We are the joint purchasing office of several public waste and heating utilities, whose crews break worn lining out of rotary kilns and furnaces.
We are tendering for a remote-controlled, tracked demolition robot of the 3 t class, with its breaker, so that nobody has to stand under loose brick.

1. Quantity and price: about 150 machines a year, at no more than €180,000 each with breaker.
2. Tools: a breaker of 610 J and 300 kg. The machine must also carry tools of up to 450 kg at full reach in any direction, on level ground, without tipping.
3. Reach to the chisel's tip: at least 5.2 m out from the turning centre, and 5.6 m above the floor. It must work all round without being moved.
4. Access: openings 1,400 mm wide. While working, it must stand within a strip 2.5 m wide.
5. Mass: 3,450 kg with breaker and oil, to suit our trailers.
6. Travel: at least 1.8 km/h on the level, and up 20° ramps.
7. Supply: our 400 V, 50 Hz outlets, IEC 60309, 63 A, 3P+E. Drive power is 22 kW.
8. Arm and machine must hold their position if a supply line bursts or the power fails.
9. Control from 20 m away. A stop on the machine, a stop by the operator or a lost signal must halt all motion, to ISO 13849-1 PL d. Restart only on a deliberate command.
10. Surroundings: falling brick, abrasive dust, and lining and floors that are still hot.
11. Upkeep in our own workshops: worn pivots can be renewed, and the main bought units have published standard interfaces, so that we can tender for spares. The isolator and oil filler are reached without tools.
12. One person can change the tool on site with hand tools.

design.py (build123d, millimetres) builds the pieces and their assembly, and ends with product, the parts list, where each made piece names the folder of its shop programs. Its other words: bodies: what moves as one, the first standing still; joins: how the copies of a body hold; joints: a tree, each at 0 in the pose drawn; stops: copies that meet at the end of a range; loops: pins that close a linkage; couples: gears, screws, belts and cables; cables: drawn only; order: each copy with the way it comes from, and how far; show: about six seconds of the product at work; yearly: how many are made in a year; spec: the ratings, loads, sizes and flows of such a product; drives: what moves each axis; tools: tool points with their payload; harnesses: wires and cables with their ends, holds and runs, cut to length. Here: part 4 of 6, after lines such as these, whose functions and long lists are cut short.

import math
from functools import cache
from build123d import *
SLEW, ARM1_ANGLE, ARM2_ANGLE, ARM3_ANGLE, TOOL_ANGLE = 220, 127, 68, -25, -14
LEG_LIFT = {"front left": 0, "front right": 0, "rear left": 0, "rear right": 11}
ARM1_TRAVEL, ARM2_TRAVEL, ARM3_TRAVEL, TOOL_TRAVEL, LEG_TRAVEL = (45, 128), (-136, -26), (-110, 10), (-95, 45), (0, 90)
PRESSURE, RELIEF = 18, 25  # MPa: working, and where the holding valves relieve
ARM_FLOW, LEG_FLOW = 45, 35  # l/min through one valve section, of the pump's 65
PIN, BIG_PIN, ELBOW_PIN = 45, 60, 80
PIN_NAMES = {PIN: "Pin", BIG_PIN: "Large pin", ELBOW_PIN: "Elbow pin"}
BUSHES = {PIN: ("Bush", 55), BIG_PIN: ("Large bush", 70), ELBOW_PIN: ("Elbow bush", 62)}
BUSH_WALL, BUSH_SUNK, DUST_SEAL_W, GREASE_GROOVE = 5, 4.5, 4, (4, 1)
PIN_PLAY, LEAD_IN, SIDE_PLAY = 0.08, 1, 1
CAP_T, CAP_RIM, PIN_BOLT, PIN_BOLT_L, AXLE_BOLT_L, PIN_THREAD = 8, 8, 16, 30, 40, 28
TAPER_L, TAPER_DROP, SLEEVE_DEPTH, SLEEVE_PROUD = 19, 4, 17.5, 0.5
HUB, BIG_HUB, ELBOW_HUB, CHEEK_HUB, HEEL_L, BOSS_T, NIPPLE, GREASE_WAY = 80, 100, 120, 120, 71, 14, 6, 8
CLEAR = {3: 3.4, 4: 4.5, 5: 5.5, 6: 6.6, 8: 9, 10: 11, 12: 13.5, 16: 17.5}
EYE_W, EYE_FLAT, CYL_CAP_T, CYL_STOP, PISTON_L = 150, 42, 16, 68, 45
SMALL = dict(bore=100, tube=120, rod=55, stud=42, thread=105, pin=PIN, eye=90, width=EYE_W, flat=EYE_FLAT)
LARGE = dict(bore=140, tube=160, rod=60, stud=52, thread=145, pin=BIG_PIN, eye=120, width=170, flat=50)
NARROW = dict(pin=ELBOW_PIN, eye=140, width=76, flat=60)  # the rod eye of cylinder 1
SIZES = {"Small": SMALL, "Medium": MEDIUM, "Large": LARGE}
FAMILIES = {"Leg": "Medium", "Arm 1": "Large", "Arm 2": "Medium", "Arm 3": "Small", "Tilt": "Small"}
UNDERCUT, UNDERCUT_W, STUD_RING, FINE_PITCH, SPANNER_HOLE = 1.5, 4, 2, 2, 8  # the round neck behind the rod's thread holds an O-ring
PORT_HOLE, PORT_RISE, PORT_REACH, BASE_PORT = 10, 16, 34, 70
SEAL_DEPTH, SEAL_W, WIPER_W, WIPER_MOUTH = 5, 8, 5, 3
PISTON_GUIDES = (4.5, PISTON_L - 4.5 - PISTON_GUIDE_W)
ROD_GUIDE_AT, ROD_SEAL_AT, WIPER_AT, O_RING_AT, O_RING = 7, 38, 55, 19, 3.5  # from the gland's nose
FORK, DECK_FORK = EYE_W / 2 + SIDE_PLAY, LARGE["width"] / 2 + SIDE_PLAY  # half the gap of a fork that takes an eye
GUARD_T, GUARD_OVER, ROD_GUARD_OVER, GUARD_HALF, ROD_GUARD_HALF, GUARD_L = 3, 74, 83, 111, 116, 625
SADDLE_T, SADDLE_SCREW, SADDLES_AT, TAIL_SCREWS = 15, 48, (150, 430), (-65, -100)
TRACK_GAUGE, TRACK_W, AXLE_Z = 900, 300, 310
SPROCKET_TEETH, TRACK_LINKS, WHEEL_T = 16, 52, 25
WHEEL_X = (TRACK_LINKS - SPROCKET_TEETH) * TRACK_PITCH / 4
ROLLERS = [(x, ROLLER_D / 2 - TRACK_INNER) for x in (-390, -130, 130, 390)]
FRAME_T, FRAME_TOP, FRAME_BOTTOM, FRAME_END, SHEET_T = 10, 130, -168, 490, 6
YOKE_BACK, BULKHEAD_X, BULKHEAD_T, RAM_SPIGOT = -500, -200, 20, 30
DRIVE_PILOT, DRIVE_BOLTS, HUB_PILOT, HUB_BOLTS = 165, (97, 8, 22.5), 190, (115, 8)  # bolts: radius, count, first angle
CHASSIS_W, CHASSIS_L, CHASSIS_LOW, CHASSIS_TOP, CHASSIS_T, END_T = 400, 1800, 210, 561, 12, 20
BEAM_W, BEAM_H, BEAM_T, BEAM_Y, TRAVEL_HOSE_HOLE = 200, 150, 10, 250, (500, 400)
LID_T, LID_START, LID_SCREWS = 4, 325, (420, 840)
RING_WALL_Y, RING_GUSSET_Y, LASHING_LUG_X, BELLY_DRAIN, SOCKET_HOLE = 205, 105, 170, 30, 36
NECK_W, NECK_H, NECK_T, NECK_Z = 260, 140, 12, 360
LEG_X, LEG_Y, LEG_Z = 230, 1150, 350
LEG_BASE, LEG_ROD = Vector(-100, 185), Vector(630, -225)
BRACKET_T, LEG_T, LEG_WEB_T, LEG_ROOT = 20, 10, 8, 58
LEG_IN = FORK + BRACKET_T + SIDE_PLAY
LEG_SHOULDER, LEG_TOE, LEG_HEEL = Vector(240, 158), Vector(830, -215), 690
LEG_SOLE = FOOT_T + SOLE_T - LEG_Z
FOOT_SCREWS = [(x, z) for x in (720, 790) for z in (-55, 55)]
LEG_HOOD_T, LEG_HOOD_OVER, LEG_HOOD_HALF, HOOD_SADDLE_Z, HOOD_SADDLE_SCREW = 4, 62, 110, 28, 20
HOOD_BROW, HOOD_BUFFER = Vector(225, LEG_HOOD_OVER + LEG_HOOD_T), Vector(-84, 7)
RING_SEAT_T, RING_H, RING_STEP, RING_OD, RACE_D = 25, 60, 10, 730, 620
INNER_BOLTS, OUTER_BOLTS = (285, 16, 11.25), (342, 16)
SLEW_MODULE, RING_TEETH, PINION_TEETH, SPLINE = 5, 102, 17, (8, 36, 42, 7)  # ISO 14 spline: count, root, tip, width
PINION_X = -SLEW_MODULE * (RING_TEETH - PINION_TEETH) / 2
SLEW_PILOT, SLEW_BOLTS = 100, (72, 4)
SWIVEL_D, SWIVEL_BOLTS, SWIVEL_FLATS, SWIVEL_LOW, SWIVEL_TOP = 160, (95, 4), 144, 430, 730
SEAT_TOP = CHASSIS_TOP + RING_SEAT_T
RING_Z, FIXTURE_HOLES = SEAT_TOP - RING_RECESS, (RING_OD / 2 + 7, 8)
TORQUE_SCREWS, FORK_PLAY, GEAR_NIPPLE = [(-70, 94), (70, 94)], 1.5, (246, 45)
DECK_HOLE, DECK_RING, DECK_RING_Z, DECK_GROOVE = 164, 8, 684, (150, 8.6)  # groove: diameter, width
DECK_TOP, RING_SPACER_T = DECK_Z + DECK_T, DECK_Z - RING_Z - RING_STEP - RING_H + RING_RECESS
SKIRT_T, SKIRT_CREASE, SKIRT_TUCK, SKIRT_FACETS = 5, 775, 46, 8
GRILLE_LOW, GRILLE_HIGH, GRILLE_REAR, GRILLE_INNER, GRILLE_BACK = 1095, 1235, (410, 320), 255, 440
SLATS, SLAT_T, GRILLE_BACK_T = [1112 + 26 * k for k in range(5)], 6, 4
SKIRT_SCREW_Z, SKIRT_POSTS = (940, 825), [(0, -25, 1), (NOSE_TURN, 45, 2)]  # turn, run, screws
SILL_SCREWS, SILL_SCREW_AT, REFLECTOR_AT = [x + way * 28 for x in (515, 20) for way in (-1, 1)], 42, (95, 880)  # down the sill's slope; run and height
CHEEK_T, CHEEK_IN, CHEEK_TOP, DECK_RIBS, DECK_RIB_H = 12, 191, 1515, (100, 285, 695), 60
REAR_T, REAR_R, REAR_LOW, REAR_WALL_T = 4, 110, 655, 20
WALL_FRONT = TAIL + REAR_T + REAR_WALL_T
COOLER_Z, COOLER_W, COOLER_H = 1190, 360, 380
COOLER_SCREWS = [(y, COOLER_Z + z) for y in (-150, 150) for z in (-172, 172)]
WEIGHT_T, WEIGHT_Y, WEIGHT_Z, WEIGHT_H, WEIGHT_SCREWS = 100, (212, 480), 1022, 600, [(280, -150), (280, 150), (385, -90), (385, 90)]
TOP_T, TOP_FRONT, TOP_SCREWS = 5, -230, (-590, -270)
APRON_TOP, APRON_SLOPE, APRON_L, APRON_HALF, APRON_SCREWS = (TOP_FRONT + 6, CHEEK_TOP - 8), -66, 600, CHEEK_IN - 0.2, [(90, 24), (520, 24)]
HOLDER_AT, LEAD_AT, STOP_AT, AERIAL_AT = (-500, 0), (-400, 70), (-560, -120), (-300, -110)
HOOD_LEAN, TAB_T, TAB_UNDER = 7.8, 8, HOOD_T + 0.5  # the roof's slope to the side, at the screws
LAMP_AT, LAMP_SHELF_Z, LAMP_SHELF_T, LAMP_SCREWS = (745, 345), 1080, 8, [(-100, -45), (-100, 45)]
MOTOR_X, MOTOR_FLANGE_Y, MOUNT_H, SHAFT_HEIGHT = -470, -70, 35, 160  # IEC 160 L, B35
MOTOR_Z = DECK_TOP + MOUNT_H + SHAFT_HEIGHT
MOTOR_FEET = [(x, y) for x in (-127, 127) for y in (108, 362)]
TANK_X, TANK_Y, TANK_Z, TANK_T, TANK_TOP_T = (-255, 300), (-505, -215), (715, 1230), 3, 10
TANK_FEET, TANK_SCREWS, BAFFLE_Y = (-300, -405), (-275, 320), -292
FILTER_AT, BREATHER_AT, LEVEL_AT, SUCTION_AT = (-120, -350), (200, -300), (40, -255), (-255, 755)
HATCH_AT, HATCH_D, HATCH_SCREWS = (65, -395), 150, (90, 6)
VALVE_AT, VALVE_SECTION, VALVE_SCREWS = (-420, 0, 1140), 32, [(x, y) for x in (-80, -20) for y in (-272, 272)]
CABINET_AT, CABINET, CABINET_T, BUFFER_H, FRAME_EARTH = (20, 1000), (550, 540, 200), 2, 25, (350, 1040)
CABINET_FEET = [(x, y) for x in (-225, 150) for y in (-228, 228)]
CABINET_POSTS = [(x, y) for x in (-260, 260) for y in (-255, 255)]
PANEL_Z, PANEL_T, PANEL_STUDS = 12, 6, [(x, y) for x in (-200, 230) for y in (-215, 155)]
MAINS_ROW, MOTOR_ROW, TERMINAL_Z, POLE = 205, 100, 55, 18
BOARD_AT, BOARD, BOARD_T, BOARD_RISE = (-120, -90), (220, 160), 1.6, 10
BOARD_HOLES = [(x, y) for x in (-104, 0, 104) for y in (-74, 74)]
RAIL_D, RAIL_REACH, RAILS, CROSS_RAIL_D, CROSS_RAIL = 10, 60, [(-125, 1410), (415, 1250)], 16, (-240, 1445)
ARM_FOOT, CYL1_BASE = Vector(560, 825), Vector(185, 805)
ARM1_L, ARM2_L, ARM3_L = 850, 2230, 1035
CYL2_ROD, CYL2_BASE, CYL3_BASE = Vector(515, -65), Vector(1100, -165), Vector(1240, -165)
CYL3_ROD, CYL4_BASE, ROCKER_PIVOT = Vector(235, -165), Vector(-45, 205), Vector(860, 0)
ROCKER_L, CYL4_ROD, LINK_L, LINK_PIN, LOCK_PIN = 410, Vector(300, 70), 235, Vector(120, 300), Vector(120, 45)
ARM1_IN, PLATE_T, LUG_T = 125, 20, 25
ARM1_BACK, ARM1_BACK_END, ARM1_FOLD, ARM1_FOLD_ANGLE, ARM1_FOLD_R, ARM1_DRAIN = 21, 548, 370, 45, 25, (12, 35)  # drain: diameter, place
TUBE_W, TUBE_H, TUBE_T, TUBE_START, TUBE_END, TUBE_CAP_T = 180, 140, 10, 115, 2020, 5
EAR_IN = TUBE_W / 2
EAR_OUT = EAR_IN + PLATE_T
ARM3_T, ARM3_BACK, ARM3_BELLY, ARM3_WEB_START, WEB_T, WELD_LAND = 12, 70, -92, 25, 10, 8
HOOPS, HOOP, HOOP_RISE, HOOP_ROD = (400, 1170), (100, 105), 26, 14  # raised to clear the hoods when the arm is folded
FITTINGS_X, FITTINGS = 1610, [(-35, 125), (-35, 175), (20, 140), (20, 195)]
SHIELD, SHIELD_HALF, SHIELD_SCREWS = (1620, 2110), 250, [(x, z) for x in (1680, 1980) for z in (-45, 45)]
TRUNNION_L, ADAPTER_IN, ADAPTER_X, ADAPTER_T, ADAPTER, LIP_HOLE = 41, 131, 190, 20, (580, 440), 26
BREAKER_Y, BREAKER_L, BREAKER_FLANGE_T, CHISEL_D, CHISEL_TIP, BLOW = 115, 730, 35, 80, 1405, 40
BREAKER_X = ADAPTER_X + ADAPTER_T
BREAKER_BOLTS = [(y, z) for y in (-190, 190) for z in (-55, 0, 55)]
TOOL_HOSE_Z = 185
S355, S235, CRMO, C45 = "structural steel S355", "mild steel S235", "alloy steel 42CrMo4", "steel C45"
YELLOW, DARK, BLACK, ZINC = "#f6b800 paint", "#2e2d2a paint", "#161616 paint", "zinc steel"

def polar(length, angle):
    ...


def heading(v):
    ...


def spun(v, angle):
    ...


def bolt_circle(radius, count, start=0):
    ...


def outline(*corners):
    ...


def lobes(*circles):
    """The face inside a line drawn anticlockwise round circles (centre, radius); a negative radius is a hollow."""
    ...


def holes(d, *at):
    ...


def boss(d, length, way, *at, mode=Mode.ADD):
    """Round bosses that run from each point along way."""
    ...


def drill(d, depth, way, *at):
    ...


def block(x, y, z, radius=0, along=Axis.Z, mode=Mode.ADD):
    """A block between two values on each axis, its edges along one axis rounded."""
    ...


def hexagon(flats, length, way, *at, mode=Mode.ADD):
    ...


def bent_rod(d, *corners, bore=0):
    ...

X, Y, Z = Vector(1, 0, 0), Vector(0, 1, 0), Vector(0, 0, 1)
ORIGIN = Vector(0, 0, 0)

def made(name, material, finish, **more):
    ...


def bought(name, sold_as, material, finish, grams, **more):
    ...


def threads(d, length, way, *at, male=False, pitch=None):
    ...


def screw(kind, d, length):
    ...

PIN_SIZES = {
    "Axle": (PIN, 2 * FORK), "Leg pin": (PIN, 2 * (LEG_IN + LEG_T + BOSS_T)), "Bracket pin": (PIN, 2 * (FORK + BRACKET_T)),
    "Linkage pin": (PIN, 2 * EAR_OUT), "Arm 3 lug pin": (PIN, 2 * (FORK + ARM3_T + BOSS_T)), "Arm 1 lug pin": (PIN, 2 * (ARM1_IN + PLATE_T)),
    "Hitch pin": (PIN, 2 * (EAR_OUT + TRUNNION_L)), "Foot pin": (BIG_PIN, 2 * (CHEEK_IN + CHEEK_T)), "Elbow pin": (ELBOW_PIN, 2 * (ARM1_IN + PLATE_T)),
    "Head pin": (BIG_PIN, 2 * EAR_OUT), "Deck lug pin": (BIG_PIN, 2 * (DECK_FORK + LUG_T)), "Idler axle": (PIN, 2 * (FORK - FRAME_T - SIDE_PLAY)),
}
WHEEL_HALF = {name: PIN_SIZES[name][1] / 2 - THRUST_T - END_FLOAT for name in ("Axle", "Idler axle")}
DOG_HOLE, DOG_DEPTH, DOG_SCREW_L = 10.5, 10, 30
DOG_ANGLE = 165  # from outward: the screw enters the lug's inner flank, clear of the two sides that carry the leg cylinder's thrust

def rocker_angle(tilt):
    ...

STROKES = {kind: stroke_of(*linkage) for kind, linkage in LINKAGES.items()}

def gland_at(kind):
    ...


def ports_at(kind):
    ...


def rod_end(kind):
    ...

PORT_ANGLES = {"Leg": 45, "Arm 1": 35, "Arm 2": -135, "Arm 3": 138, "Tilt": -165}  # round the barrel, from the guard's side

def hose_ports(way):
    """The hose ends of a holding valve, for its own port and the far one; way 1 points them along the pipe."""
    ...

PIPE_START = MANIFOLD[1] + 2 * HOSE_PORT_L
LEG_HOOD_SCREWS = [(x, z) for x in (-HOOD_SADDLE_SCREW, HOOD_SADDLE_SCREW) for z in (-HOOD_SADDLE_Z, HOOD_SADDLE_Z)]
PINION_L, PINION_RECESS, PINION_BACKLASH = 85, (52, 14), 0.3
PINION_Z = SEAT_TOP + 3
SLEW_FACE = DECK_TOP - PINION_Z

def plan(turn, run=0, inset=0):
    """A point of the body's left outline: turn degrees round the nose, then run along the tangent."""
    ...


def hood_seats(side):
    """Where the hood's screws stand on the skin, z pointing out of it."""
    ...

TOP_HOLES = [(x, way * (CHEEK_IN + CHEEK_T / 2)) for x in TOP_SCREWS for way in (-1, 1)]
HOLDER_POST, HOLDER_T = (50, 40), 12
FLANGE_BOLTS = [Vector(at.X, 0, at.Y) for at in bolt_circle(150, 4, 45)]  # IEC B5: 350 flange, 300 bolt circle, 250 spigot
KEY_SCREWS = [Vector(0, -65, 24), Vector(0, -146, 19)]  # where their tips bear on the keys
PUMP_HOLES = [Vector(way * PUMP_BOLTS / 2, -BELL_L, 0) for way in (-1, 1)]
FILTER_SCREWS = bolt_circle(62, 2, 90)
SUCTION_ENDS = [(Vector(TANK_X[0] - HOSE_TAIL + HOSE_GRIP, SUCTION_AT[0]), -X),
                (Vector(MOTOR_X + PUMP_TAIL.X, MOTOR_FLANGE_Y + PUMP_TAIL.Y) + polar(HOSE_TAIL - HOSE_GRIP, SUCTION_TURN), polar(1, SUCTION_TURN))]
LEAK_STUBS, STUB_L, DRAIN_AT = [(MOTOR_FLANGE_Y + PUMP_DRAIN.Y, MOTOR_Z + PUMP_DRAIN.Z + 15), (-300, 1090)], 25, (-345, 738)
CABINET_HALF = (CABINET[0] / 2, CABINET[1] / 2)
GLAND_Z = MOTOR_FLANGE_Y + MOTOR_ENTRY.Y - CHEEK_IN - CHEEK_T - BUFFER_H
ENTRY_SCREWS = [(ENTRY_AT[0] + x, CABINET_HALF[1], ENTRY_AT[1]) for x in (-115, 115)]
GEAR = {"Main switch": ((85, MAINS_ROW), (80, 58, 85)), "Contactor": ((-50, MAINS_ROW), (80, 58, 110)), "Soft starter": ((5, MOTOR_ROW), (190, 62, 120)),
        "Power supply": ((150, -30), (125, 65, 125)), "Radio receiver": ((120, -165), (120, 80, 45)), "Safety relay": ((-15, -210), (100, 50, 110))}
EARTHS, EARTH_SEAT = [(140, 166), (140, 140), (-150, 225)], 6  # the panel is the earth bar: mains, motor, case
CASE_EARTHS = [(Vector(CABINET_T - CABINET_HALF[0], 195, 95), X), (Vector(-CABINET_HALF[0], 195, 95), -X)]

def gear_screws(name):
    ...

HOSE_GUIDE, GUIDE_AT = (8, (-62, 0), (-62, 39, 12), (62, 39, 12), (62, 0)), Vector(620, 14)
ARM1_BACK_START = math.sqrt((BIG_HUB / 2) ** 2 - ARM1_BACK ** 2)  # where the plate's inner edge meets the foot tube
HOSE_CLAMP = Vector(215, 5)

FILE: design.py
@made("Adapter lip", S355, BLACK)
def make_adapter_lip():
    """Guards one end of the breaker's flange."""
    half = ADAPTER[1] / 2 - 15
    with BuildPart() as p:
        with BuildSketch(Plane.XZ):
            add(outline((0, -half), (85, 25 - half, 25), (85, half - 25, 25), (0, half)))
            holes(LIP_HOLE, *((48, z) for z in (-120, 0, 120)))
        extrude(amount=LUG_T / 2, both=True)
    return p.part


HOSE_KEEPER = (HOOP_ROD, (-100, 0), (-100, 42, 21), (100, 42, 21), (100, 0))


@made("Hose keeper", S235, YELLOW)
def make_hose_keeper():
    """Bridges the notch in which a breaker hose lies."""
    return bent_rod(*HOSE_KEEPER)


COUPLING_L, COUPLING_STUD, BLANK_THREAD = 70, ADAPTER_T + 18, 14


@bought("Blanking cap", "blanking cap M22 x 1.5, 315 bar", "steel", ZINC, 60, threads=threads(22, BLANK_THREAD, -Z, ORIGIN, pitch=1.5))
def make_blanking_cap():
    """Shuts a line of the extra circuit, which the breaker doesn't use."""
    with BuildPart() as p:
        hexagon(27, BLANK_THREAD + 6, Z, -Z * BLANK_THREAD)
        drill(22, BLANK_THREAD, -Z, ORIGIN)
    return p.part


@bought("Quick coupling", "flat-face quick coupling pair ISO 16028 size 10, M22 x 1.5 bulkhead stud", "steel", ZINC, 300,
        threads=threads(22, COUPLING_STUD, -Z, ORIGIN, male=True, pitch=1.5))
def make_quick_coupling():
    with BuildPart() as p:
        boss(22, COUPLING_STUD, -Z, ORIGIN)
        hexagon(30, 14, Z, ORIGIN)
        boss(29, COUPLING_L, Z, ORIGIN)
    return p.part


# ======== Breaker: x along the chisel from the flange

BREAKER = "solid-body hydraulic breaker 300 kg, 610 J, 80 mm chisel"
BREAKER_PORT, COLLAR_L, SHANK_START = 95, 85, 520


@bought("Breaker", BREAKER, "cast iron", YELLOW, 272000)
def make_breaker():
    rows = ((BREAKER_FLANGE_T, 320, 230), (110, 250, 205), (360, 235, 200), (405, 195, 190), (600, 185, 185), (650, 205, 205), (BREAKER_L, 205, 205))
    cover = Vector(225, -140, 0)
    with BuildPart() as p:
        for x, height, width in rows:
            with BuildSketch(Plane.YZ.offset(x)):
                RectangleRounded(height, width, 35)
        loft(ruled=True)
        block((0, BREAKER_FLANGE_T), (-220, 220), (-155, 155), 25, Axis.X)
        boss(190, 60, Y, cover)  # the accumulator's cover, and the nose that guards it
        block((300, 355), (-138, -80), (-60, 60), 20, Axis.Y)
        drill(16, 6, Y, *(cover + Vector(at.X, 0, at.Y) for at in bolt_circle(75, 10)))
        for way in (-1, 1):
            with BuildSketch(Plane.XY.offset(way * 90)):  # port boss with its plugs
                add(lobes(((140, -62), 26), ((185, 0), 34), ((140, 62), 26)))
            extrude(amount=way * 50)
            drill(20, 4, -Z * way, *((x, y, way * 140) for x, y in ((140, -62), (190, 0), (140, 62))))
            boss(36, TOOL_HOSE_Z - 120, Z * way, (135, 0, way * 140))
            hexagon(32, 40, X, (BREAKER_PORT, 0, way * TOOL_HOSE_Z))
            drill(24, 14, -Z * way, (560, -55, way * 100))  # retainer lock
        block((550, 610), (-110, -85), (-50, 50), 15, Axis.Y, Mode.SUBTRACT)  # retainer bars
        drill(CLEAR[16], BREAKER_FLANGE_T, X, *((0, *at) for at in BREAKER_BOLTS))
        drill(CHISEL_D + 0.2, BREAKER_L, X, X * SHANK_START)
        drill(CHISEL_D + 12, 30 + BLOW, X, X * (SHANK_START - BLOW))
        block((SHANK_START - BLOW, SHANK_START + 30), (-50, -CHISEL_D / 2 - 0.4), (-25, 25))  # keeps the chisel from turning
    return p.part


@bought("Breaker collar", BREAKER, "steel", "blackened steel", 7000)
def make_breaker_collar():
    with BuildPart() as p:
        boss(190, 22, X, X * BREAKER_L)
        boss(130, COLLAR_L, X, X * BREAKER_L)
        chamfer(p.edges().group_by(Axis.X)[-1], 10)
        drill(CHISEL_D + 0.2, COLLAR_L, X, X * BREAKER_L)
    return p.part


@bought("Chisel", BREAKER, "steel", "#6b6258 steel", 24000)
def make_chisel():
    r, tip = CHISEL_D / 2, CHISEL_TIP - BREAKER_X
    with BuildPart() as p:
        with BuildSketch():
            add(outline((SHANK_START, 0), (SHANK_START, r + 5), (SHANK_START + 30, r + 5), (SHANK_START + 30, r), (tip - 105, r, 150), (tip, 5), (tip, 0)))
        revolve(axis=Axis.X)
        split(bisect_by=Plane.XZ.offset(r + 0.2), keep=Keep.BOTTOM)  # the flat on its collar
    return p.part


# ======== Putting it together: where each copy lies, what holds it, and in which order it goes in

AT, BODIES, JOINS, GROUPS = {}, {"chassis": []}, [], []
JOINTS, LOOPS, STOPS, COUPLES, DRIVES, FLOWS = [], [], [], [], [], []
OUT = "from its own side"
TURNED_OVER, ALONG_X, NIPPLE_DOWN, NIPPLE_AHEAD = Rot(180, 0, 0), Rot(0, 90, 0), Rot(0, 0, 90), Rot(0, 0, 180)


def point(frame, at=ORIGIN):
    return [round(v, 4) for v in (frame * Pos(Vector(at))).position]


def direction(frame, way):
    return [round(v, 6) for v in (frame * Pos(Vector(way))).position - frame.position]


def facing(way, *at):
    return [Plane(Vector(p), z_dir=way).location for p in at]


def link_frame(frame, at, angle=0):
    return frame * Pos(Vector(at)) * Rot(0, 0, angle)


def pair(inside, thickness):
    """Two plates with 2 x inside between them."""
    return [Pos(0, 0, way * (inside + thickness / 2)) for way in (1, -1)]


def both_ends(at, z):
    """On a pin's axis, z to each side, pointing outward."""
    return [Pos(Vector(at)) * turn * Pos(0, 0, z) for turn in (Rot(), TURNED_OVER)]


class Group:
    """What is built aside as one."""

    def __init__(self, name, body, frame):
        self.name, self.body, self.frame, self.steps = name, body, frame, []

    def put(self, piece, *places, way=None, travel=400, frame=None, body=None, how="weld", to=(), each=(), together=False, via=(), **step):
        """Copies that come in along way, along their own z, or backward through the moves of via; each is joined to all of to, and to its own one of each."""
        frame, names = frame or self.frame, []
        if via:
            step["path"] = [direction(frame, move) for move in via]
        for k, place in enumerate(places or [Pos()]):
            AT.setdefault(piece, []).append(frame * place)
            names.append(f"{piece}-{len(AT[piece])}")
            BODIES.setdefault(body or self.body, []).append(names[-1])
            JOINS.extend([names[-1], other, how] for other in [*to, *([each[k % len(each)]] if each else [])])
            if together:
                self.steps[-1]["put"].append(names[-1])
                continue
            source = direction(frame * place, Z) if way is None else direction(frame, Z * math.copysign(1, place.position.Z) if way is OUT else way.normalized())
            self.steps.append({"put": [names[-1]], **(step or {"from": source, "travel": travel} if self.steps else {})})
        return names

    def screws(self, kind, d, length, places, **more):
        names = self.put(screw(kind, d, length), places[0], travel=length + 3, **more)
        return names + (self.put(screw(kind, d, length), *places[1:], together=True, **more) if places[1:] else [])

    def fit(self, group, *path, frame=None, **step):
        """Puts in a finished group; path leads from its place outward."""
        GROUPS.append({"group": group.name, "steps": group.steps})
        self.steps.append({"put": ["@" + group.name], "path": [direction(frame or group.frame, move) for move in path], **step})

    def bushes(self, d, at, half, seats, **more):
        """A bush and a dust seal from each end of a seat; the elbow's short seats take one bush."""
        piece, length = BUSHES[d]
        places = [Pos(Vector(at) - Z * length / 2) * NIPPLE_AHEAD] if d == ELBOW_PIN else both_ends(at, half - BUSH_SUNK - length)
        self.put(piece, *places, travel=length + 10, how="press", each=seats, **more)
        self.put(f"{PIN_NAMES[d]} seal", *both_ends(at, half), travel=10, how="press", each=seats, **more)

    def nipple(self, outer, seat=Pos(), **more):
        self.put("Grease nipple", seat * facing(-X, -X * outer / 2)[0], travel=8, **more)

    def pin(self, piece, at, way=-Z, **more):
        d, length = PIN_SIZES[piece]
        self.put(piece, Pos(Vector(at)), way=way, travel=length + 5, **more)
        self.put(f"{PIN_NAMES[d]} sleeve", *both_ends(at, length / 2), travel=30, **more)
        self.put(f"{PIN_NAMES[d]} cap", *both_ends(at, length / 2 + SLEEVE_PROUD), travel=20, **more)
        self.put(screw("Bolt", PIN_BOLT, PIN_BOLT_L), *both_ends(at, length / 2 + SLEEVE_PROUD + CAP_T), travel=PIN_BOLT_L + 3, **more)


def hinge(name, on, frame, at=ORIGIN, travel=None, drawn=0, axis=Z, moves=None):
    JOINTS.append({"name": name, "type": "hinge", "on": on, "moves": moves or name, "at": point(frame, at), "axis": direction(frame, axis)})
    if travel:
        JOINTS[-1]["range"] = [end - drawn for end in travel]


def drive(joint, by, rated, speed, peak=None, brake=True):
    DRIVES.append({"joint": joint, "by": by, "rated": rated, "peak": peak or round(rated * RELIEF / PRESSURE, -2), "speed": speed, "brake": brake})


class OilCylinder(Group):
    """A cylinder from a pin on one body to a pin on another, both given in one plane."""

    def __init__(self, name, kind, plane, base, tip, on, pushes, guard_below=False):
        family = FAMILIES[kind]
        size = SIZES[family]
        rod_family = "Large" if size is LARGE else "Small"
        super().__init__(f"{name} cylinder", f"{name} barrel", link_frame(plane, base, heading(tip - base)) * (TURNED_OVER if guard_below else Rot()))
        (closed, stroke), length, rod_body = STROKES[kind], (tip - base).length, f"{name} rod"
        self.kind, self.length, self.slide = kind, length, rod_body
        axis, out, far_eye = self.frame * Pos(size["flat"] - EYE_FLAT, 0), length - closed, link_frame(self.frame, X * length, 180)

        shell = Group(f"{name} barrel weldment", self.body, axis * ALONG_X)
        tube = shell.put(f"{kind} barrel")
        ports = [Rot(PORT_ANGLES[kind], 0, 0) * Pos(x, size["tube"] / 2, 0) * Rot(-90, 0, 0) * Rot(0, 0, turn) for x, turn in zip(ports_at(kind), (0, 180))]
        if size is LARGE:  # cylinder 1 carries by pulling: its valve stands on the rod port, and its hoses run down the barrel to the pivot
            ports.reverse()
        self.valve, self.hose_way = axis * ports[0], -1 if kind in ("Leg", "Arm 3") else 1
        fittings = [shell.put(piece, port, frame=axis, travel=40, to=tube)[0] for piece, port in zip((f"{'Front' if self.hose_way > 0 else 'Rear'}-fed holding valve", "Port elbow"), ports)]
        shell.put(f"{kind} pipe", Pos(PIPE_START, 0, PORT_RISE) * ALONG_X, frame=self.valve, way=Z, travel=40, to=fittings)
        if kind in ("Arm 2", "Arm 3", "Tilt"):
            shell.put(f"{family} saddle", *(Pos(0, 0, x) for x in SADDLES_AT), way=Y, to=tube)
        cap = shell.put(f"{family} cylinder cap", way=-Z, to=tube)  # once the barrel is honed
        base_eye = shell.put(f"{rod_family} eye", Pos(0, 0, -size["width"] / 2), frame=self.frame, way=-X, to=cap)
        if kind == "Leg":
            self.hood_frame = self.frame * Rot(0, 0, -heading(LEG_ROD - LEG_BASE))
            shell.put("Hood saddle", *pair(HOOD_SADDLE_Z, 0), frame=self.hood_frame, way=Y, to=base_eye)
        shell.bushes(size["pin"], ORIGIN, size["width"] / 2, base_eye, frame=self.frame)
        shell.nipple(size["eye"], frame=self.frame)

        head = Group(f"{name} gland", self.body, shell.frame * Pos(0, 0, gland_at(kind)))
        guide = head.put(f"{family} gland")
        for seal, z in ((f"{rod_family} rod guide", ROD_GUIDE_AT), (f"{rod_family} rod seal", ROD_SEAL_AT), (f"{rod_family} wiper", WIPER_AT), (f"{family} gland ring", O_RING_AT)):
            head.put(seal, Pos(0, 0, z), in_place="opened")  # seals are endless, and are folded or stretched into their grooves

        ram = Group(f"{name} ram", rod_body, shell.frame * Pos(0, 0, out))
        stem = ram.put(f"{kind} rod")
        piece, tip_size = ("Narrow eye", NARROW) if size is LARGE else ("Small eye", SMALL)
        rod_eye = ram.put(piece, Pos(0, 0, -tip_size["width"] / 2), frame=far_eye, way=-X, to=stem)
        if kind in ("Arm 2", "Arm 3"):
            ram.put("Eye saddle", *pair(SADDLE_SCREW, 0), frame=self.frame * Pos(length, 0, 0), way=Y - X, to=rod_eye)
        ram.bushes(tip_size["pin"], ORIGIN, tip_size["width"] / 2, rod_eye, frame=far_eye)
        ram.nipple(tip_size["eye"], frame=far_eye)
        ram.fit(head, -Z * 700)
        ram.put("Large piston ring" if size is LARGE else "Piston ring", Pos(0, 0, CYL_STOP + PISTON_L - UNDERCUT_W / 2), in_place="opened")
        plunger = ram.put(f"{family} piston", Pos(0, 0, CYL_STOP), way=-Z)
        ram.put(f"{family} piston seal", Pos(0, 0, CYL_STOP + (PISTON_L - SEAL_W) / 2), in_place="opened")
        ram.put(f"{family} piston guide", *(Pos(0, 0, CYL_STOP + z) for z in PISTON_GUIDES), in_place="opened")
        self.steps = shell.steps
        self.fit(ram, Z * 800)

        area = math.pi / 4 * (size["bore"] ** 2 - (size is LARGE) * size["rod"] ** 2)  # cylinder 1 carries the arm by pulling, the others by pushing
        speed = (LEG_FLOW if kind == "Leg" else ARM_FLOW) * 1e6 / 60 / area
        drive(rod_body, tube + plunger, round(PRESSURE * area, -3), round(speed))  # its brake is the holding valve
        for mouth, port in zip(hose_ports(self.hose_way), ports):  # from each hose to its side of the piston
            FLOWS.append({"of": "hydraulic oil", "bar": 10 * PRESSURE, "bore": 8, "in": point(self.valve, mouth - X * 3 * self.hose_way), "out": point(axis * port, -Z * (size["tube"] - 20))})
        hinge(self.body, on, self.frame)
        JOINTS.append({"name": rod_body, "type": "slide", "on": self.body, "moves": rod_body, "at": point(self.frame, X * gland_at(kind)),
                       "axis": direction(self.frame, X), "range": [round(-out, 3), round(stroke - out, 3)]})
        STOPS.extend({"joint": rod_body, "at": end, "between": plunger + stop} for end, stop in zip(JOINTS[-1]["range"], (cap, guide)))
        LOOPS.append({"between": [rod_body, pushes], "at": point(plane, tip), "axis": direction(plane, Z)})

    def guard(self, group):
        group.put("Barrel guard", frame=self.frame, body=self.body, way=Y)
        group.screws("Button screw", 8, 16, facing(Y, *((x, GUARD_OVER + GUARD_T, z) for x in SADDLES_AT for z in (-SADDLE_SCREW, SADDLE_SCREW))), frame=self.frame, body=self.body)
        if self.kind != "Tilt":
            rod_end = dict(frame=self.frame * Pos(self.length, 0, 0), body=self.body.replace("barrel", "rod"))
            group.put(f"{self.kind} rod guard", way=Y, **rod_end)
            group.screws("Button screw", 8, 16, facing(Y, *((x, ROD_GUARD_OVER + GUARD_T, z) for x in TAIL_SCREWS for z in (-SADDLE_SCREW, SADDLE_SCREW))), **rod_end)


# ---- The planes of the links
UPRIGHT = Rot(90, 0, 0)
GROUND, UPPER = Pos(), Rot(0, 0, SLEW)
SIDE = UPPER * UPRIGHT
ELBOW = ARM_FOOT + polar(ARM1_L, ARM1_ANGLE)
HEAD = ELBOW + polar(ARM2_L, ARM2_ANGLE)
TILT = TOOL_ANGLE - ARM3_ANGLE
ARM1, ARM2, ARM3 = link_frame(SIDE, ARM_FOOT, ARM1_ANGLE), link_frame(SIDE, ELBOW, ARM2_ANGLE), link_frame(SIDE, HEAD, ARM3_ANGLE)
TOOL, ROCKER = link_frame(ARM3, X * ARM3_L, TILT), link_frame(ARM3, ROCKER_PIVOT, rocker_angle(TILT))
LINK_START = ROCKER_PIVOT + polar(ROCKER_L, rocker_angle(TILT))
LINK = link_frame(ARM3, LINK_START, heading(X * ARM3_L + spun(LINK_PIN, TILT) - LINK_START))
HAMMER = TOOL * Pos(BREAKER_X, BREAKER_Y)
SIDES = {"left": -1, "right": 1}
ENDS = {"front": -1, "rear": 1}
TRACKS = {name: Pos(side * TRACK_GAUGE / 2, 0, AXLE_Z) * Rot(0, 0, 90) * UPRIGHT for name, side in SIDES.items()}
LEG_PLANES = {f"{end} {name}": Pos(side * LEG_X, way * LEG_Y, LEG_Z) * Rot(0, 0, 90 - 90 * side) * UPRIGHT for end, way in ENDS.items() for name, side in SIDES.items()}
PACK, VALVES, COOLING = UPPER * Pos(MOTOR_X, MOTOR_FLANGE_Y, MOTOR_Z), UPPER * Pos(VALVE_AT), UPPER * Pos(WALL_FRONT, 0, COOLER_Z)
SLEW_DRIVE, FILTER = UPPER * Pos(PINION_X, 0, PINION_Z), UPPER * Pos(*FILTER_AT, TANK_Z[1])
BOX = UPPER * Plane((CABINET_AT[0], CHEEK_IN + CHEEK_T + BUFFER_H, CABINET_AT[1]), x_dir=-X, z_dir=Y).location
PANEL = BOX * Pos(0, 0, PANEL_Z + PANEL_T)
ROOF = UPPER * Pos(0, 0, CHEEK_TOP + TOP_T)
LAMPS = [UPPER * Pos(LAMP_AT[0], side * LAMP_AT[1], LAMP_SHELF_Z) for side in (1, -1)]
PLUG = UPPER * Plane((-700, 610, 1020), z_dir=(0.42, -0.04, 0.9)).location
CYLINDERS = {}
robot = Group("robot", "chassis", GROUND)


def build_chassis():
    belly = robot.put("Belly plate")
    sides = robot.put("Chassis side", *(Pos(way * (CHASSIS_W - CHASSIS_T) / 2, 0, 0) for way in SIDES.values()), to=belly)
    walls = robot.put("Ring wall", *(Pos(0, way * RING_WALL_Y, 0) for way in ENDS.values()), to=sides)
    seat = robot.put("Ring seat", to=sides + walls)
    for side, wall in zip(SIDES.values(), sides):
        robot.put("Ring gusset", *(Pos(CHASSIS_W / 2, way * RING_GUSSET_Y, CHASSIS_TOP) for way in (-1, 1)), frame=Rot(0, 0, 90 - 90 * side), way=X, to=seat + [wall])
    tubes = {}
    for end, way in ENDS.items():
        frame = Rot(0, 0, 90 - 90 * way)
        plate = robot.put("Chassis end", Pos(0, (CHASSIS_L - END_T) / 2, 0), frame=frame, to=belly + sides)
        robot.put("Lashing lug", *(Pos(side * LASHING_LUG_X, CHASSIS_L / 2, CHASSIS_TOP - 75) for side in SIDES.values()), frame=frame, way=Y, to=plate)
        neck = robot.put("Neck", Pos(0, CHASSIS_L / 2, NECK_Z) * Rot(-90, 0, 0), frame=frame, to=plate)
        back = robot.put("Bracket back", Pos(0, LEG_Y - FORK - BRACKET_T / 2, 0), frame=frame, way=Y, to=neck)
        floor = robot.put("Bracket floor", Pos(0, LEG_Y, 0), frame=frame, way=Y, to=back)
        face = robot.put("Bracket face", Pos(0, LEG_Y + FORK + BRACKET_T / 2, 0), frame=frame, way=Y, to=floor)
        for name in SIDES:
            tubes[f"{end} {name}"] = robot.put("Leg pivot tube", Pos(0, 0, -FORK - BRACKET_T) * NIPPLE_DOWN, frame=LEG_PLANES[f"{end} {name}"], way=-Z * way * SIDES[name], to=back + face)
    for (name, side), wall in zip(SIDES.items(), sides):
        frame = TRACKS[name]
        beams = robot.put("Cross beam", *(Pos(x, 45, -side * (FORK + FRAME_T)) * Rot(90 + 90 * side, 0, 0) for x in (-BEAM_Y, BEAM_Y)), frame=frame, way=Z * side, to=[wall])
        inner = robot.put("Track frame inner", Pos(0, 0, -side * (FORK + FRAME_T / 2)), frame=frame, way=Z * side, to=beams)
        for way, to in ((1, [wall]), (-1, belly)):  # the lower brace laps under the belly plate
            rise = way * (AXLE_Z - CHASSIS_LOW + SHEET_T + FRAME_T / 2)
            robot.put("Drive brace", Pos(0, rise, -side * (FORK + FRAME_T)) * Rot(-90 * side, 0, 0), frame=frame, way=Y * way, travel=150, to=inner + to)
        bulkhead = robot.put("Track bulkhead", Pos(BULKHEAD_X, 0, 0), frame=frame, way=Z * side, to=inner)
        outer = robot.put("Track frame outer", Pos(0, 0, side * (FORK + FRAME_T / 2)), frame=frame, way=Z * side, to=bulkhead)
        robot.put("Track frame top", frame=frame, way=Y, to=inner + outer)
    for leg, tube in tubes.items():
        robot.bushes(PIN, ORIGIN, FORK + BRACKET_T, tube, frame=LEG_PLANES[leg])
        robot.nipple(HUB, NIPPLE_DOWN, frame=LEG_PLANES[leg])


def wheel_axle(wheel, piece, hub):
    """Bushes, seals, axle and thrust washers go into a wheel before it is fitted."""
    length = PIN_SIZES[piece][1]
    wheel.bushes(PIN, ORIGIN, WHEEL_HALF[piece], hub)
    wheel.put(piece, body="chassis", travel=length + 5)
    wheel.put("Thrust washer", *both_ends(ORIGIN, length / 2), body="chassis", travel=10)


def axle_bolts(wheel, cap, half, *inner_way):
    robot.put(cap, *both_ends(ORIGIN, half), frame=wheel.frame, travel=20)
    outer, inner = both_ends(ORIGIN, half + CAP_T)
    robot.put("Grease bolt", outer, frame=wheel.frame, travel=AXLE_BOLT_L + 3)
    robot.screws("Bolt", PIN_BOLT, AXLE_BOLT_L, [inner], frame=wheel.frame, via=(-Z * (AXLE_BOLT_L + 15), *inner_way))


def build_track(name):
    frame, outward, upward = TRACKS[name], Rot(90 - 90 * SIDES[name], 0, 0), Y * 600 * SIDES[name]
    robot.put("Track tensioner", frame=frame, way=-X, travel=700)
    yoke = Group(f"{name} yoke", "chassis", frame)
    yoke.put("Yoke arm", *pair(FORK - SIDE_PLAY - FRAME_T, FRAME_T), way=OUT, to=yoke.put("Yoke back", Pos(YOKE_BACK, 0, 0)))
    idler = Group(f"{name} idler", f"{name} idler", frame * Pos(-WHEEL_X, 0, 0) * outward)
    hub = idler.put("Idler hub", Pos(0, 0, -WHEEL_HALF["Idler axle"]))
    wheel = idler.put("Idler wheel", to=hub)
    wheel_axle(idler, "Idler axle", hub)
    yoke.fit(idler, -X * 300)
    robot.fit(yoke, -X * 400)
    axle_bolts(idler, "Idler guide", FORK - SIDE_PLAY, upward)
    hinge(idler.body, "chassis", frame, -X * WHEEL_X)
    for k, at in enumerate(ROLLERS, 1):
        roller = Group(f"{name} roller {k}", f"{name} roller {k}", link_frame(frame, at) * outward)
        wheel_axle(roller, "Axle", roller.put("Track roller", Pos(0, 0, -WHEEL_HALF["Axle"])))
        robot.fit(roller, -Y * 125, frame=frame)
        axle_bolts(roller, "Pin cap", FORK + FRAME_T)
        hinge(roller.body, "chassis", frame, at)
    axle, turning = frame * Pos(WHEEL_X, 0, 0) * outward, dict(body=f"{name} track")
    motor = robot.put("Travel motor", frame=axle)
    hub = robot.put("Travel hub", frame=axle, together=True, **turning)
    for at in bolt_circle(*DRIVE_BOLTS):
        robot.screws("Bolt", 12, 25, facing(-Z, at - Z * (FORK + FRAME_T)), frame=axle, via=(-Z * 145, X * (200 - at.X), upward))
    sprocket = robot.put("Sprocket", frame=axle, **turning)
    robot.screws("Cap screw", 12, 40, [Pos(at + Z * WHEEL_T / 2) for at in bolt_circle(*HUB_BOLTS)], frame=axle, **turning)
    belt = robot.put("Track", frame=frame, in_place="wound")  # it is endless, and is levered over the wheels with the tensioner slack
    hinge(f"{name} track", "chassis", frame, X * WHEEL_X)
    COUPLES.append({"follows": idler.body, "drive": f"{name} track", "between": wheel + sprocket, "belt": belt[0]})
    drive(f"{name} track", motor + hub, 2400, 167)  # 2.1 km/h
    return axle


def build_leg(name):
    plane, lift = LEG_PLANES[name], LEG_LIFT[name]
    end, side = name.split()
    outward, body = -Z * ENDS[end] * SIDES[side], f"{name} leg"
    cylinder = CYLINDERS[body] = OilCylinder(name, "Leg", plane, LEG_BASE, spun(LEG_ROD, lift), "chassis", body)
    robot.fit(cylinder, Y * 500, frame=plane)
    robot.put("Bracket pin", Pos(LEG_BASE) * Rot(0, 0, DOG_ANGLE - 90) * Rot(0, 90 - 90 * outward.Z, 0), frame=plane)
    robot.screws("Set screw", 10, DOG_SCREW_L, facing(polar(1, DOG_ANGLE), LEG_BASE + polar(PIN / 2 - DOG_DEPTH + DOG_SCREW_L, DOG_ANGLE) - outward * (FORK + BRACKET_T / 2)), frame=plane)
    leg = Group(body, body, link_frame(plane, ORIGIN, lift))
    back = leg.put("Leg back")
    plates = leg.put("Leg side", *pair(LEG_IN, LEG_T), way=OUT, to=back)
    leg.put("Pin boss", *both_ends(LEG_ROD, LEG_IN - BOSS_T), way=-Y, each=plates)
    under = Vector(LEG_HEEL, LEG_SOLE)
    leg.put("Leg belly", Rot(0, 0, heading(under) + math.degrees(math.asin(LEG_ROOT / under.length))) * Pos(0, 2 * LEG_WEB_T - LEG_ROOT), way=-Y, to=plates)
    leg.put("Leg sole", way=-Y, to=plates + back)
    for at in (ORIGIN, LEG_ROD):
        leg.put("Pin boss", *both_ends(at, LEG_IN + LEG_T), each=plates)
    leg.put("Lashing eye", *(Pos(545, -175) * Rot(0, 0, -25) * place * UPRIGHT for place in both_ends(ORIGIN, LEG_IN + LEG_T)), way=OUT, each=plates)
    leg.put("Foot", way=-Y)
    leg.screws("Sunk screw", 12, 25, facing(-Y, *((x, -LEG_Z, z) for x, z in FOOT_SCREWS)))
    robot.fit(leg, X * 100, Vector(800, 100), frame=cylinder.frame)
    for at in (ORIGIN, LEG_ROD):
        robot.pin("Leg pin", at, outward, frame=leg.frame, body=body)
    hood = Group(f"{body} hood", cylinder.body, cylinder.hood_frame)
    hood.put("Leg hood flank", *pair(LEG_HOOD_HALF, LEG_HOOD_T), way=OUT, to=hood.put("Leg hood"))
    hood.put("Hood buffer", *both_ends(HOOD_BUFFER, LEG_HOOD_HALF), way=-X, travel=40)
    hood.put(screw("Button screw", 8, 12), *both_ends(HOOD_BUFFER, LEG_HOOD_HALF + LEG_HOOD_T), travel=15)
    robot.fit(hood, Y * 400)
    robot.screws("Button screw", 8, 16, facing(Y, *((x, LEG_HOOD_OVER + LEG_HOOD_T, z) for x, z in LEG_HOOD_SCREWS)), frame=hood.frame, body=hood.body)
    hinge(body, "chassis", plane, travel=LEG_TRAVEL, drawn=lift)

def build_slew():
    for turn in (0, 180):
        robot.put("Chassis lid", Rot(0, 0, turn))
        robot.screws("Button screw", 6, 16, [Rot(0, 0, turn) * Pos(way * (CHASSIS_W - CHASSIS_T) / 2, y, CHASSIS_TOP + LID_T) for y in LID_SCREWS for way in (-1, 1)])
    robot.put("Swivel body")
    robot.put("Swivel spindle", UPPER, body="body", together=True)
    robot.screws("Cap screw", 10, 35, [Pos(at + Z * (SEAT_TOP + 15)) for at in bolt_circle(*SWIVEL_BOLTS)])
    robot.put("Deck ring", UPPER * Pos(0, 0, DECK_RING_Z), body="body", in_place="opened")
    robot.body, robot.frame, frame = "body", UPPER, upper_frame()
    frame.put("Slew outer ring", Pos(0, 0, RING_Z + RING_STEP), way=-Z)
    ring = frame.put("Slew inner ring", Pos(0, 0, RING_Z), frame=GROUND, body="chassis", together=True)
    frame.screws("Bolt", 16, 80, facing(-Z, *(at + Z * (RING_Z + RING_STEP) for at in bolt_circle(*OUTER_BOLTS))))
    robot.fit(frame, Z * 400)  # both rows of bolts go in from below, where they can be tightened again in service
    for at in bolt_circle(*INNER_BOLTS):
        over_beam = abs(at.X) > CHASSIS_W / 2 and abs(at.Y) > RING_GUSSET_Y
        robot.screws("Bolt", 16, 55, facing(-Z, at + Z * CHASSIS_TOP), frame=GROUND, body="chassis", via=(-Z * 60, *[Y * math.copysign(230, at.Y)] * over_beam, -Z * 400))
    robot.put("Grease nipple", Pos(*GEAR_NIPPLE, DECK_TOP), travel=8)
    unit = Group("slew drive", "slew pinion", SLEW_DRIVE)
    motor = unit.put("Slew motor", body="body")
    unit.frame *= Rot(0, 0, 180)
    shaft = unit.put("Slew motor shaft", together=True)
    pinion = unit.put("Slew pinion", way=-Z)
    unit.put("Pinion washer", Pos(0, 0, PINION_RECESS[1]) * TURNED_OVER)
    unit.screws("Cap screw", 8, 20, facing(-Z, Z * (PINION_RECESS[1] - 4)))
    robot.fit(unit, Z * 1000)
    robot.screws("Bolt", 12, 35, [Pos(at + Z * (SLEW_FACE + 16)) for at in bolt_circle(*SLEW_BOLTS, 45)], frame=SLEW_DRIVE)
    robot.put("Torque fork", travel=900)
    robot.screws("Cap screw", 10, 30, [Pos(*at, DECK_TOP + WEB_T) for at in TORQUE_SCREWS])
    hinge("slew", "chassis", GROUND, Z * (RING_Z + RING_H / 2), moves="body")
    hinge("slew pinion", "body", SLEW_DRIVE, Z * SLEW_FACE)
    COUPLES.append({"follows": "slew pinion", "drive": "slew", "ratio": -RING_TEETH / PINION_TEETH, "between": pinion + ring})
    drive("slew", motor + shaft, 7300, 36)  # 1220 N m at the pinion


def upper_frame():
    frame = Group("upper frame", "body", UPPER)
    deck = frame.put("Deck")
    frame.put("Ring spacer", way=-Z, to=deck)
    lugs = frame.put("Deck lug", *pair(DECK_FORK, LUG_T), frame=SIDE, way=Y, to=deck)
    cheeks = frame.put("Cheek", *(Pos(0, way * (CHEEK_IN + CHEEK_T / 2), 0) for way in (1, -1)), to=deck)
    frame.put("Cheek boss", *both_ends(ARM_FOOT, -CHEEK_IN), frame=SIDE, way=X, each=cheeks)
    for x, between in zip(DECK_RIBS, (lugs, lugs, [])):
        frame.put("Deck rib", Pos(x, 0), travel=900, to=deck + cheeks + between)
    frame.put("Rear wall", way=-X, to=cheeks)
    frame.put("Valve shelf", frame=VALVES, way=Y, travel=700, to=cheeks)
    for side, cheek in zip((1, -1), cheeks):
        frame.put("Cable rail", *(Pos(x, side * (CHEEK_IN + CHEEK_T), z) * Rot(0, 0, 90 - 90 * side) for x, z in RAILS), way=Y * side, travel=100, to=[cheek])
        for turn, run, _ in SKIRT_POSTS:
            at = plan(turn, run, SKIRT_T)
            frame.put("Skirt post", Pos(at.X, side * at.Y) * Rot(0, 0, side * (90 - turn) - 90), way=Z, travel=200, to=deck)
        frame.put("Sill tab", *(Pos(x, 0) * Rot(0, 0, 90 - 90 * side) for x in SILL_SCREWS), travel=100, to=deck)
        flat = Rot(90 - 90 * side, 0, 0)
        shelf = frame.put("Lamp shelf", Pos(0, 0, LAMP_SHELF_Z - LAMP_SHELF_T / 2) * flat, way=Y * side, to=[cheek])
        back = frame.put("Grille back", Pos(0, side * GRILLE_BACK, 0), to=shelf)
        for letter, z in zip("ABCDE", SLATS):
            frame.put(f"Slat {letter}", Pos(0, 0, z) * flat, way=Y * side, to=back)
        frame.put("Hood tab", *(seat.offset(-TAB_UNDER).location * Rot(0, 0, 90 - 90 * side) for seat in hood_seats(side)), way=Y * side, to=[cheek])
    return frame


def build_arm_1():
    cylinder = CYLINDERS["arm 1"] = OilCylinder("arm 1", "Arm 1", SIDE, CYL1_BASE, ELBOW, "body", "arm 1")
    arm = Group("arm 1", "arm 1", ARM1)
    tube = arm.put("Foot tube", Pos(0, 0, -ARM1_IN - PLATE_T))
    plates = arm.put("Arm 1 side", *pair(ARM1_IN, PLATE_T), way=OUT, to=tube)
    arm.put("Arm 1 lug boss", *both_ends(CYL2_ROD, FORK), way=-Y, each=plates)
    arm.put("Elbow boss", *both_ends(X * ARM1_L, ARM1_IN - BOSS_T), way=X, each=plates)
    back = arm.put("Arm 1 back", Pos(ARM1_BACK_START, ARM1_BACK + WEB_T), way=Y, to=plates + tube)
    arm.put("Arm 1 front", way=-Y, to=plates + tube + back)
    arm.put("Hose guide", *(place * Plane.YZ.location for place in both_ends(GUIDE_AT, ARM1_IN + PLATE_T)), way=OUT, each=plates)
    arm.bushes(BIG_PIN, ORIGIN, ARM1_IN + PLATE_T, tube)
    arm.nipple(BIG_HUB)
    arm.fit(cylinder, -X * 900)
    hinge("arm 1", "body", ARM1, travel=ARM1_TRAVEL, drawn=ARM1_ANGLE)
    return arm


def build_power():
    robot.put("Motor mount", *(Pos(x, y, -SHAFT_HEIGHT - MOUNT_H) for x, y in MOTOR_FEET), frame=PACK, travel=25)
    pack = Group("power pack", "body", PACK)
    motor = pack.put("Motor") + pack.put("Motor rotor", body="pump drive", together=True)
    pack.put("Coupling", way=-Y, body="pump drive")
    pack.screws("Set screw", 8, 12, [Pos(KEY_SCREWS[0] + Z * 12)], body="pump drive")
    pack.put("Bell housing", way=-Y)
    for at in FLANGE_BOLTS:
        pack.screws("Bolt", 16, 40, facing(Y, at + Y * 16), via=(Y * 43, X * 2 * at.X))
    pack.put("Pump", way=-Y)
    pack.put("Pump shaft", body="pump drive", together=True)
    pack.screws("Cap screw", 16, 45, facing(-Y, *(at - Y * 20 for at in PUMP_HOLES)))
    pack.screws("Set screw", 8, 12, [Pos(KEY_SCREWS[1] + Z * 12)], body="pump drive", via=[Z * 200])
    robot.fit(pack, Z * 8, Y * 1100)
    for x, y in MOTOR_FEET:
        robot.screws("Bolt", 12, 35, [Pos(x, y, 20 - SHAFT_HEIGHT)], frame=PACK, via=(Z * 37, X * math.copysign(35, x), Y * 700))
    hinge("pump drive", "body", PACK, axis=Y)  # the power limiter holds the pump to 65 l/min at 18 MPa, which takes 22 kW
    drive("pump drive", motor, 144, 8760, peak=400, brake=False)
    cooler = robot.put("Oil cooler", frame=COOLING, via=[Z * 600]) + robot.put("Cooler fan", frame=COOLING, body="fan", together=True)
    robot.screws("Sunk screw", 8, 35, facing(-X, *((WALL_FRONT - REAR_WALL_T, *at) for at in COOLER_SCREWS)))
    hinge("fan", "body", COOLING, X * 120, axis=X)
    drive("fan", cooler, 0.2, 16000, peak=0.6, brake=False)
    robot.put("Valve block", frame=VALVES, way=-Y, travel=700)
    for x, y in VALVE_SCREWS:
        robot.screws("Bolt", 10, 25, [Pos(x, y, 14)], frame=VALVES, via=(Z * 26, Y * y))
    tank = Group("tank", "body", UPPER)
    shell = tank.put("Tank shell")
    tank.put("Tank baffle", Pos(TANK_X[0] + TANK_T, BAFFLE_Y, TANK_Z[0] + TANK_T), travel=600, to=shell)
    walls = tank.put("Tank side", Pos(0, TANK_Y[0] + TANK_T / 2), Pos(0, TANK_Y[1] - TANK_T / 2), travel=600, to=shell)
    tank.put("Tank top", to=shell + walls)
    tank.put("Tank foot", *(Pos(0, y) for y in TANK_FEET), way=-Z, to=shell)
    tank.put("Suction stub", *facing(-X, (TANK_X[0], *SUCTION_AT)), to=shell)
    tank.put("Leak oil stub", *facing(-X, *((TANK_X[0], *at) for at in LEAK_STUBS)), to=shell)
    tank.put("Drain plug", *facing(X, (TANK_X[1], *DRAIN_AT)), to=shell)
    tank.put("Return filter", frame=FILTER)
    tank.screws("Cap screw", 8, 20, [Pos(at + Z * 10) for at in FILTER_SCREWS], frame=FILTER)
    tank.put("Tank hatch", Pos(*HATCH_AT, TANK_Z[1]))
    tank.screws("Button screw", 8, 20, [Pos(Vector(*HATCH_AT, TANK_Z[1] + 10) + at) for at in bolt_circle(*HATCH_SCREWS)])
    tank.put("Breather", Pos(*BREATHER_AT, TANK_Z[1]))
    tank.put("Tank sensor", Pos(*LEVEL_AT, TANK_Z[1]))
    robot.fit(tank, Z * 150, -Y * 500)
    for x in TANK_SCREWS:
        robot.screws("Bolt", 10, 40, [Pos(x, y, TANK_Z[0]) for y in TANK_FEET], via=(Z * 42, X * math.copysign(30, x), -Y * 400))
    level = UPPER * Pos(0, 0, SUCTION_AT[1])
    suction = robot.put("Suction hose", frame=level, in_place="threaded")
    robot.put("Hose clamp", *(Plane(at + way * 10, x_dir=-Z, z_dir=way).location for at, way in SUCTION_ENDS), frame=level, along=suction[0], how="clamp", to=suction)
    for turn in (Rot(), TURNED_OVER):
        weight = UPPER * Pos(WALL_FRONT, 0, WEIGHT_Z) * turn
        robot.put("Counterweight", frame=weight, way=Y)
        robot.screws("Sunk screw", 12, 45, facing(-X, *((-REAR_WALL_T, *at) for at in WEIGHT_SCREWS)), frame=weight)


def put_gland(group, place, wall):
    group.put("Cable gland", place, travel=30)
    group.put("Gland nut", place * Pos(0, 0, -wall) * TURNED_OVER, travel=15)


def build_electrics():
    box = Group("cabinet", "body", BOX)
    case = box.put("Cabinet")
    box.put("Lid post", *(Pos(*at, CABINET_T) for at in CABINET_POSTS), to=case)
    bosses = [facing(way, at)[0] for at, way in CASE_EARTHS]
    box.put("Panel stud", *(Pos(*at, CABINET_T) for at in PANEL_STUDS), *bosses, travel=250, to=case)
    for row in (MAINS_ROW, MOTOR_ROW):
        put_gland(box, Pos(CABINET_HALF[0], row, GLAND_Z) * ALONG_X, CABINET_T)
    box.put("Cable entry", way=Y)
    box.screws("Cap screw", 5, 12, facing(-Y, *(Vector(at) - Y * CABINET_T for at in ENTRY_SCREWS)))
    robot.put("Cabinet mount", *(Pos(*at, -BUFFER_H) for at in CABINET_FEET), frame=BOX, travel=20)
    robot.fit(box, Z * 10, Y * 120, Z * 500)
    robot.screws("Button screw", 8, 12, [Pos(*at, CABINET_T) for at in CABINET_FEET], frame=BOX)
    panel = Group("mounting panel", "body", PANEL)
    panel.put("Mounting panel", frame=BOX)
    for name, (at, _) in GEAR.items():
        panel.put(name, Pos(*at))
        panel.screws("Cap screw", 5, 10, [Pos(Vector(*at, 4) + lug) for lug in gear_screws(name)])
    panel.put("Earth stud", *(Pos(*at) for at in EARTHS), travel=15)
    seats = [Pos(Vector(BOARD_AT) + at) for at in BOARD_HOLES]
    panel.put("Board standoff", *seats)
    panel.put("Controller board", Pos(*BOARD_AT, BOARD_RISE))
    panel.screws("Cap screw", 3, 6, [seat * Pos(0, 0, BOARD_RISE + BOARD_T) for seat in seats])
    robot.fit(panel, Z * 190, Y * 0.01 + Z * 20, Y * 110, Z * 300)
    robot.screws("Button screw", 6, 12, [Pos(*at) for at in PANEL_STUDS], frame=PANEL)
    robot.put("Earth stud", *(place * Pos(0, 0, PANEL_Z - CABINET_T) for place in bosses), frame=BOX, travel=15)
    robot.put("Earth stud", *facing(Y, (FRAME_EARTH[0], CHEEK_IN + CHEEK_T, FRAME_EARTH[1])), travel=15)
    robot.put("Cross rail", Pos(*CROSS_RAIL), frame=SIDE, way=Y)
    robot.put(screw("Cap screw", 8, 25), *both_ends(CROSS_RAIL, CHEEK_IN + CHEEK_T), frame=SIDE, travel=28)
    for lamp in LAMPS:
        housing = robot.put("Headlamp", frame=lamp)
        robot.put("Headlamp lens", frame=lamp, together=True, how="glue", to=housing)  # the lamp comes sealed
        robot.screws("Button screw", 8, 12, [Pos(*at, 4) for at in LAMP_SCREWS], frame=lamp)
    apron = link_frame(SIDE, APRON_TOP, APRON_SLOPE)
    robot.put("Slot apron", frame=apron, way=-X, travel=700)
    for at in APRON_SCREWS:
        robot.put(screw("Button screw", 8, 12), *both_ends(at, GUARD_T - APRON_HALF), frame=apron, travel=15)
    top = Group("top cover", "body", ROOF)
    post = Pos(*HOLDER_AT)
    cover = top.put("Top cover", frame=UPPER)
    top.put("Holder bridge", post * Pos(0, 0, -TOP_T), way=-Z, to=cover)
    top.put("Holder post", post, to=cover)
    top.put("Cable holder", post * Pos(0, 0, HOLDER_POST[1]))
    top.screws("Bolt", 16, 40, [post * Pos(0, 0, HOLDER_POST[1] + HOLDER_T)])
    put_gland(top, Pos(*LEAD_AT), TOP_T)
    top.put("Stop button", Pos(*STOP_AT))
    top.put("Stop button nut", Pos(*STOP_AT), way=-Z)
    top.put("Stop button contacts", Pos(*STOP_AT), way=-Z)
    top.put("Aerial", Pos(*AERIAL_AT))
    robot.fit(top, Z * 200)
    robot.screws("Button screw", 6, 16, [Pos(*at) for at in TOP_HOLES], frame=ROOF)


def build_arm_2(boom):
    """Arms 1 and 2 are pinned together on the floor, and lowered into the body as one."""
    arm = Group("arm 2", "arm 2", ARM2)
    tube = arm.put("Arm 2 tube")
    arm.put("Arm 2 cap", Pos(TUBE_START, 0) * Rot(0, 0, 180), way=-X, to=tube)
    arm.put("Arm 2 cap", Pos(TUBE_END, 0), way=X, to=tube)
    heels = arm.put("Heel ear", *pair(EAR_IN, PLATE_T), way=OUT, to=tube)
    middles = [ARM2 * Rot(0, 0, -60) * place for place in both_ends(ORIGIN, EAR_OUT - HEEL_L / 2)]  # the nipples point away from cylinder 1
    seats = [arm.put("Heel tube", Pos(0, 0, -HEEL_L / 2), frame=middle, to=[heel]) for middle, heel in zip(middles, heels)]
    arm.put("Head ear", *(Pos(ARM2_L, 0) * Rot(0, 0, 180) * place for place in pair(EAR_IN, PLATE_T)), way=OUT, to=tube)
    lugs = arm.put("Cylinder lug", *pair(EAR_IN, PLATE_T), way=OUT, to=tube)
    for at in (CYL2_BASE, CYL3_BASE):
        arm.put("Pin boss", *both_ends(at, FORK), way=-Y, each=lugs)
    for x, on in zip(HOOPS, (heels, lugs)):
        arm.put("Hose hoop", *(place * Plane.YZ.location for place in both_ends((x, HOOP_RISE), EAR_OUT + HOOP_ROD / 2)), way=OUT, each=on)
    flanks = [ARM2 * Pos(FITTINGS_X, 0) * Rot(0, turn, 0) for turn in (0, 180)]
    for flank in flanks:
        arm.put("Fitting plate", frame=flank, to=tube)
    for middle, seat in zip(middles, seats):
        arm.bushes(ELBOW_PIN, ORIGIN, HEEL_L / 2, seat, frame=middle)
        arm.nipple(ELBOW_HUB, frame=middle)
    for flank, count in zip(flanks, (3, 4)):
        unions = [Pos(0, *at) * ALONG_X for at in FITTINGS[:count]]
        for piece, place in zip(["Hose union"] * 3 + ["Capped union"], unions):
            arm.put(piece, place, frame=flank, travel=120)
        arm.put("Union nut", *unions, frame=flank, way=-X, travel=110)
    arm.put("Fitting shield", way=Y)
    arm.screws("Button screw", 10, 16, facing(Y, *((x, TUBE_H / 2 + GUARD_T, z) for x, z in SHIELD_SCREWS)))
    boom.fit(arm, X * 600)
    boom.pin("Elbow pin", X * ARM1_L)
    lift = CYLINDERS["arm 2"] = OilCylinder("arm 2", "Arm 2", ARM2, CYL2_BASE, spun(CYL2_ROD - X * ARM1_L, ARM1_ANGLE - ARM2_ANGLE), "arm 2", "arm 1")
    lift.guard(lift)
    boom.fit(lift, Y * 500)
    boom.pin("Linkage pin", CYL2_BASE, frame=ARM2, body="arm 2")
    boom.pin("Arm 1 lug pin", CYL2_ROD)
    robot.fit(boom, Y * 900, frame=SIDE)
    robot.pin("Foot pin", ARM_FOOT, frame=SIDE)
    robot.pin("Deck lug pin", CYL1_BASE, frame=SIDE)
    hinge("arm 2", "arm 1", ARM2, travel=ARM2_TRAVEL, drawn=ARM2_ANGLE - ARM1_ANGLE)


def build_arm_3():
    arm, half = Group("arm 3", "arm 3", ARM3), EAR_IN - SIDE_PLAY
    seats = [Pos(ROCKER_PIVOT) * NIPPLE_DOWN, Pos(ARM3_L, 0) * NIPPLE_AHEAD]
    head = arm.put("Head tube", Pos(0, 0, -half))
    plates = arm.put("Arm 3 side", *pair(FORK, ARM3_T), way=OUT, to=head)
    tubes = arm.put("Linkage tube", *(seat * Pos(0, 0, -half) for seat in seats), to=plates)
    arm.put("Arm 3 back", Pos(ARM3_WEB_START, ARM3_BACK - WELD_LAND), way=X, travel=1100, to=plates)
    arm.put("Arm 3 belly", Pos(ARM3_WEB_START, ARM3_BELLY + WELD_LAND + WEB_T), way=-Y, to=plates)
    for at in (CYL3_ROD, CYL4_BASE):
        arm.put("Pin boss", *both_ends(at, FORK + ARM3_T), each=plates)
    arm.put("Hose eye", *(place * UPRIGHT for place in both_ends(HOSE_CLAMP, FORK + ARM3_T)), way=OUT, each=plates)
    arm.bushes(BIG_PIN, ORIGIN, half, head)
    arm.nipple(BIG_HUB)
    for seat, tube in zip(seats, tubes):
        arm.bushes(PIN, seat.position, half, [tube])
        arm.nipple(HUB, seat)
    robot.fit(arm, X * 500, frame=ARM2)
    robot.pin("Head pin", X * ARM2_L, frame=ARM2, body="arm 2")
    crowd = CYLINDERS["arm 3"] = OilCylinder("arm 3", "Arm 3", ARM2, CYL3_BASE, X * ARM2_L + spun(CYL3_ROD, ARM3_ANGLE - ARM2_ANGLE), "arm 2", "arm 3", guard_below=True)
    crowd.guard(crowd)
    robot.fit(crowd, Vector(-20, 300))
    robot.pin("Linkage pin", CYL3_BASE, frame=ARM2, body="arm 2")
    robot.pin("Arm 3 lug pin", CYL3_ROD, frame=ARM3, body="arm 3")
    hinge("arm 3", "arm 2", ARM3, travel=ARM3_TRAVEL, drawn=ARM3_ANGLE - ARM2_ANGLE)
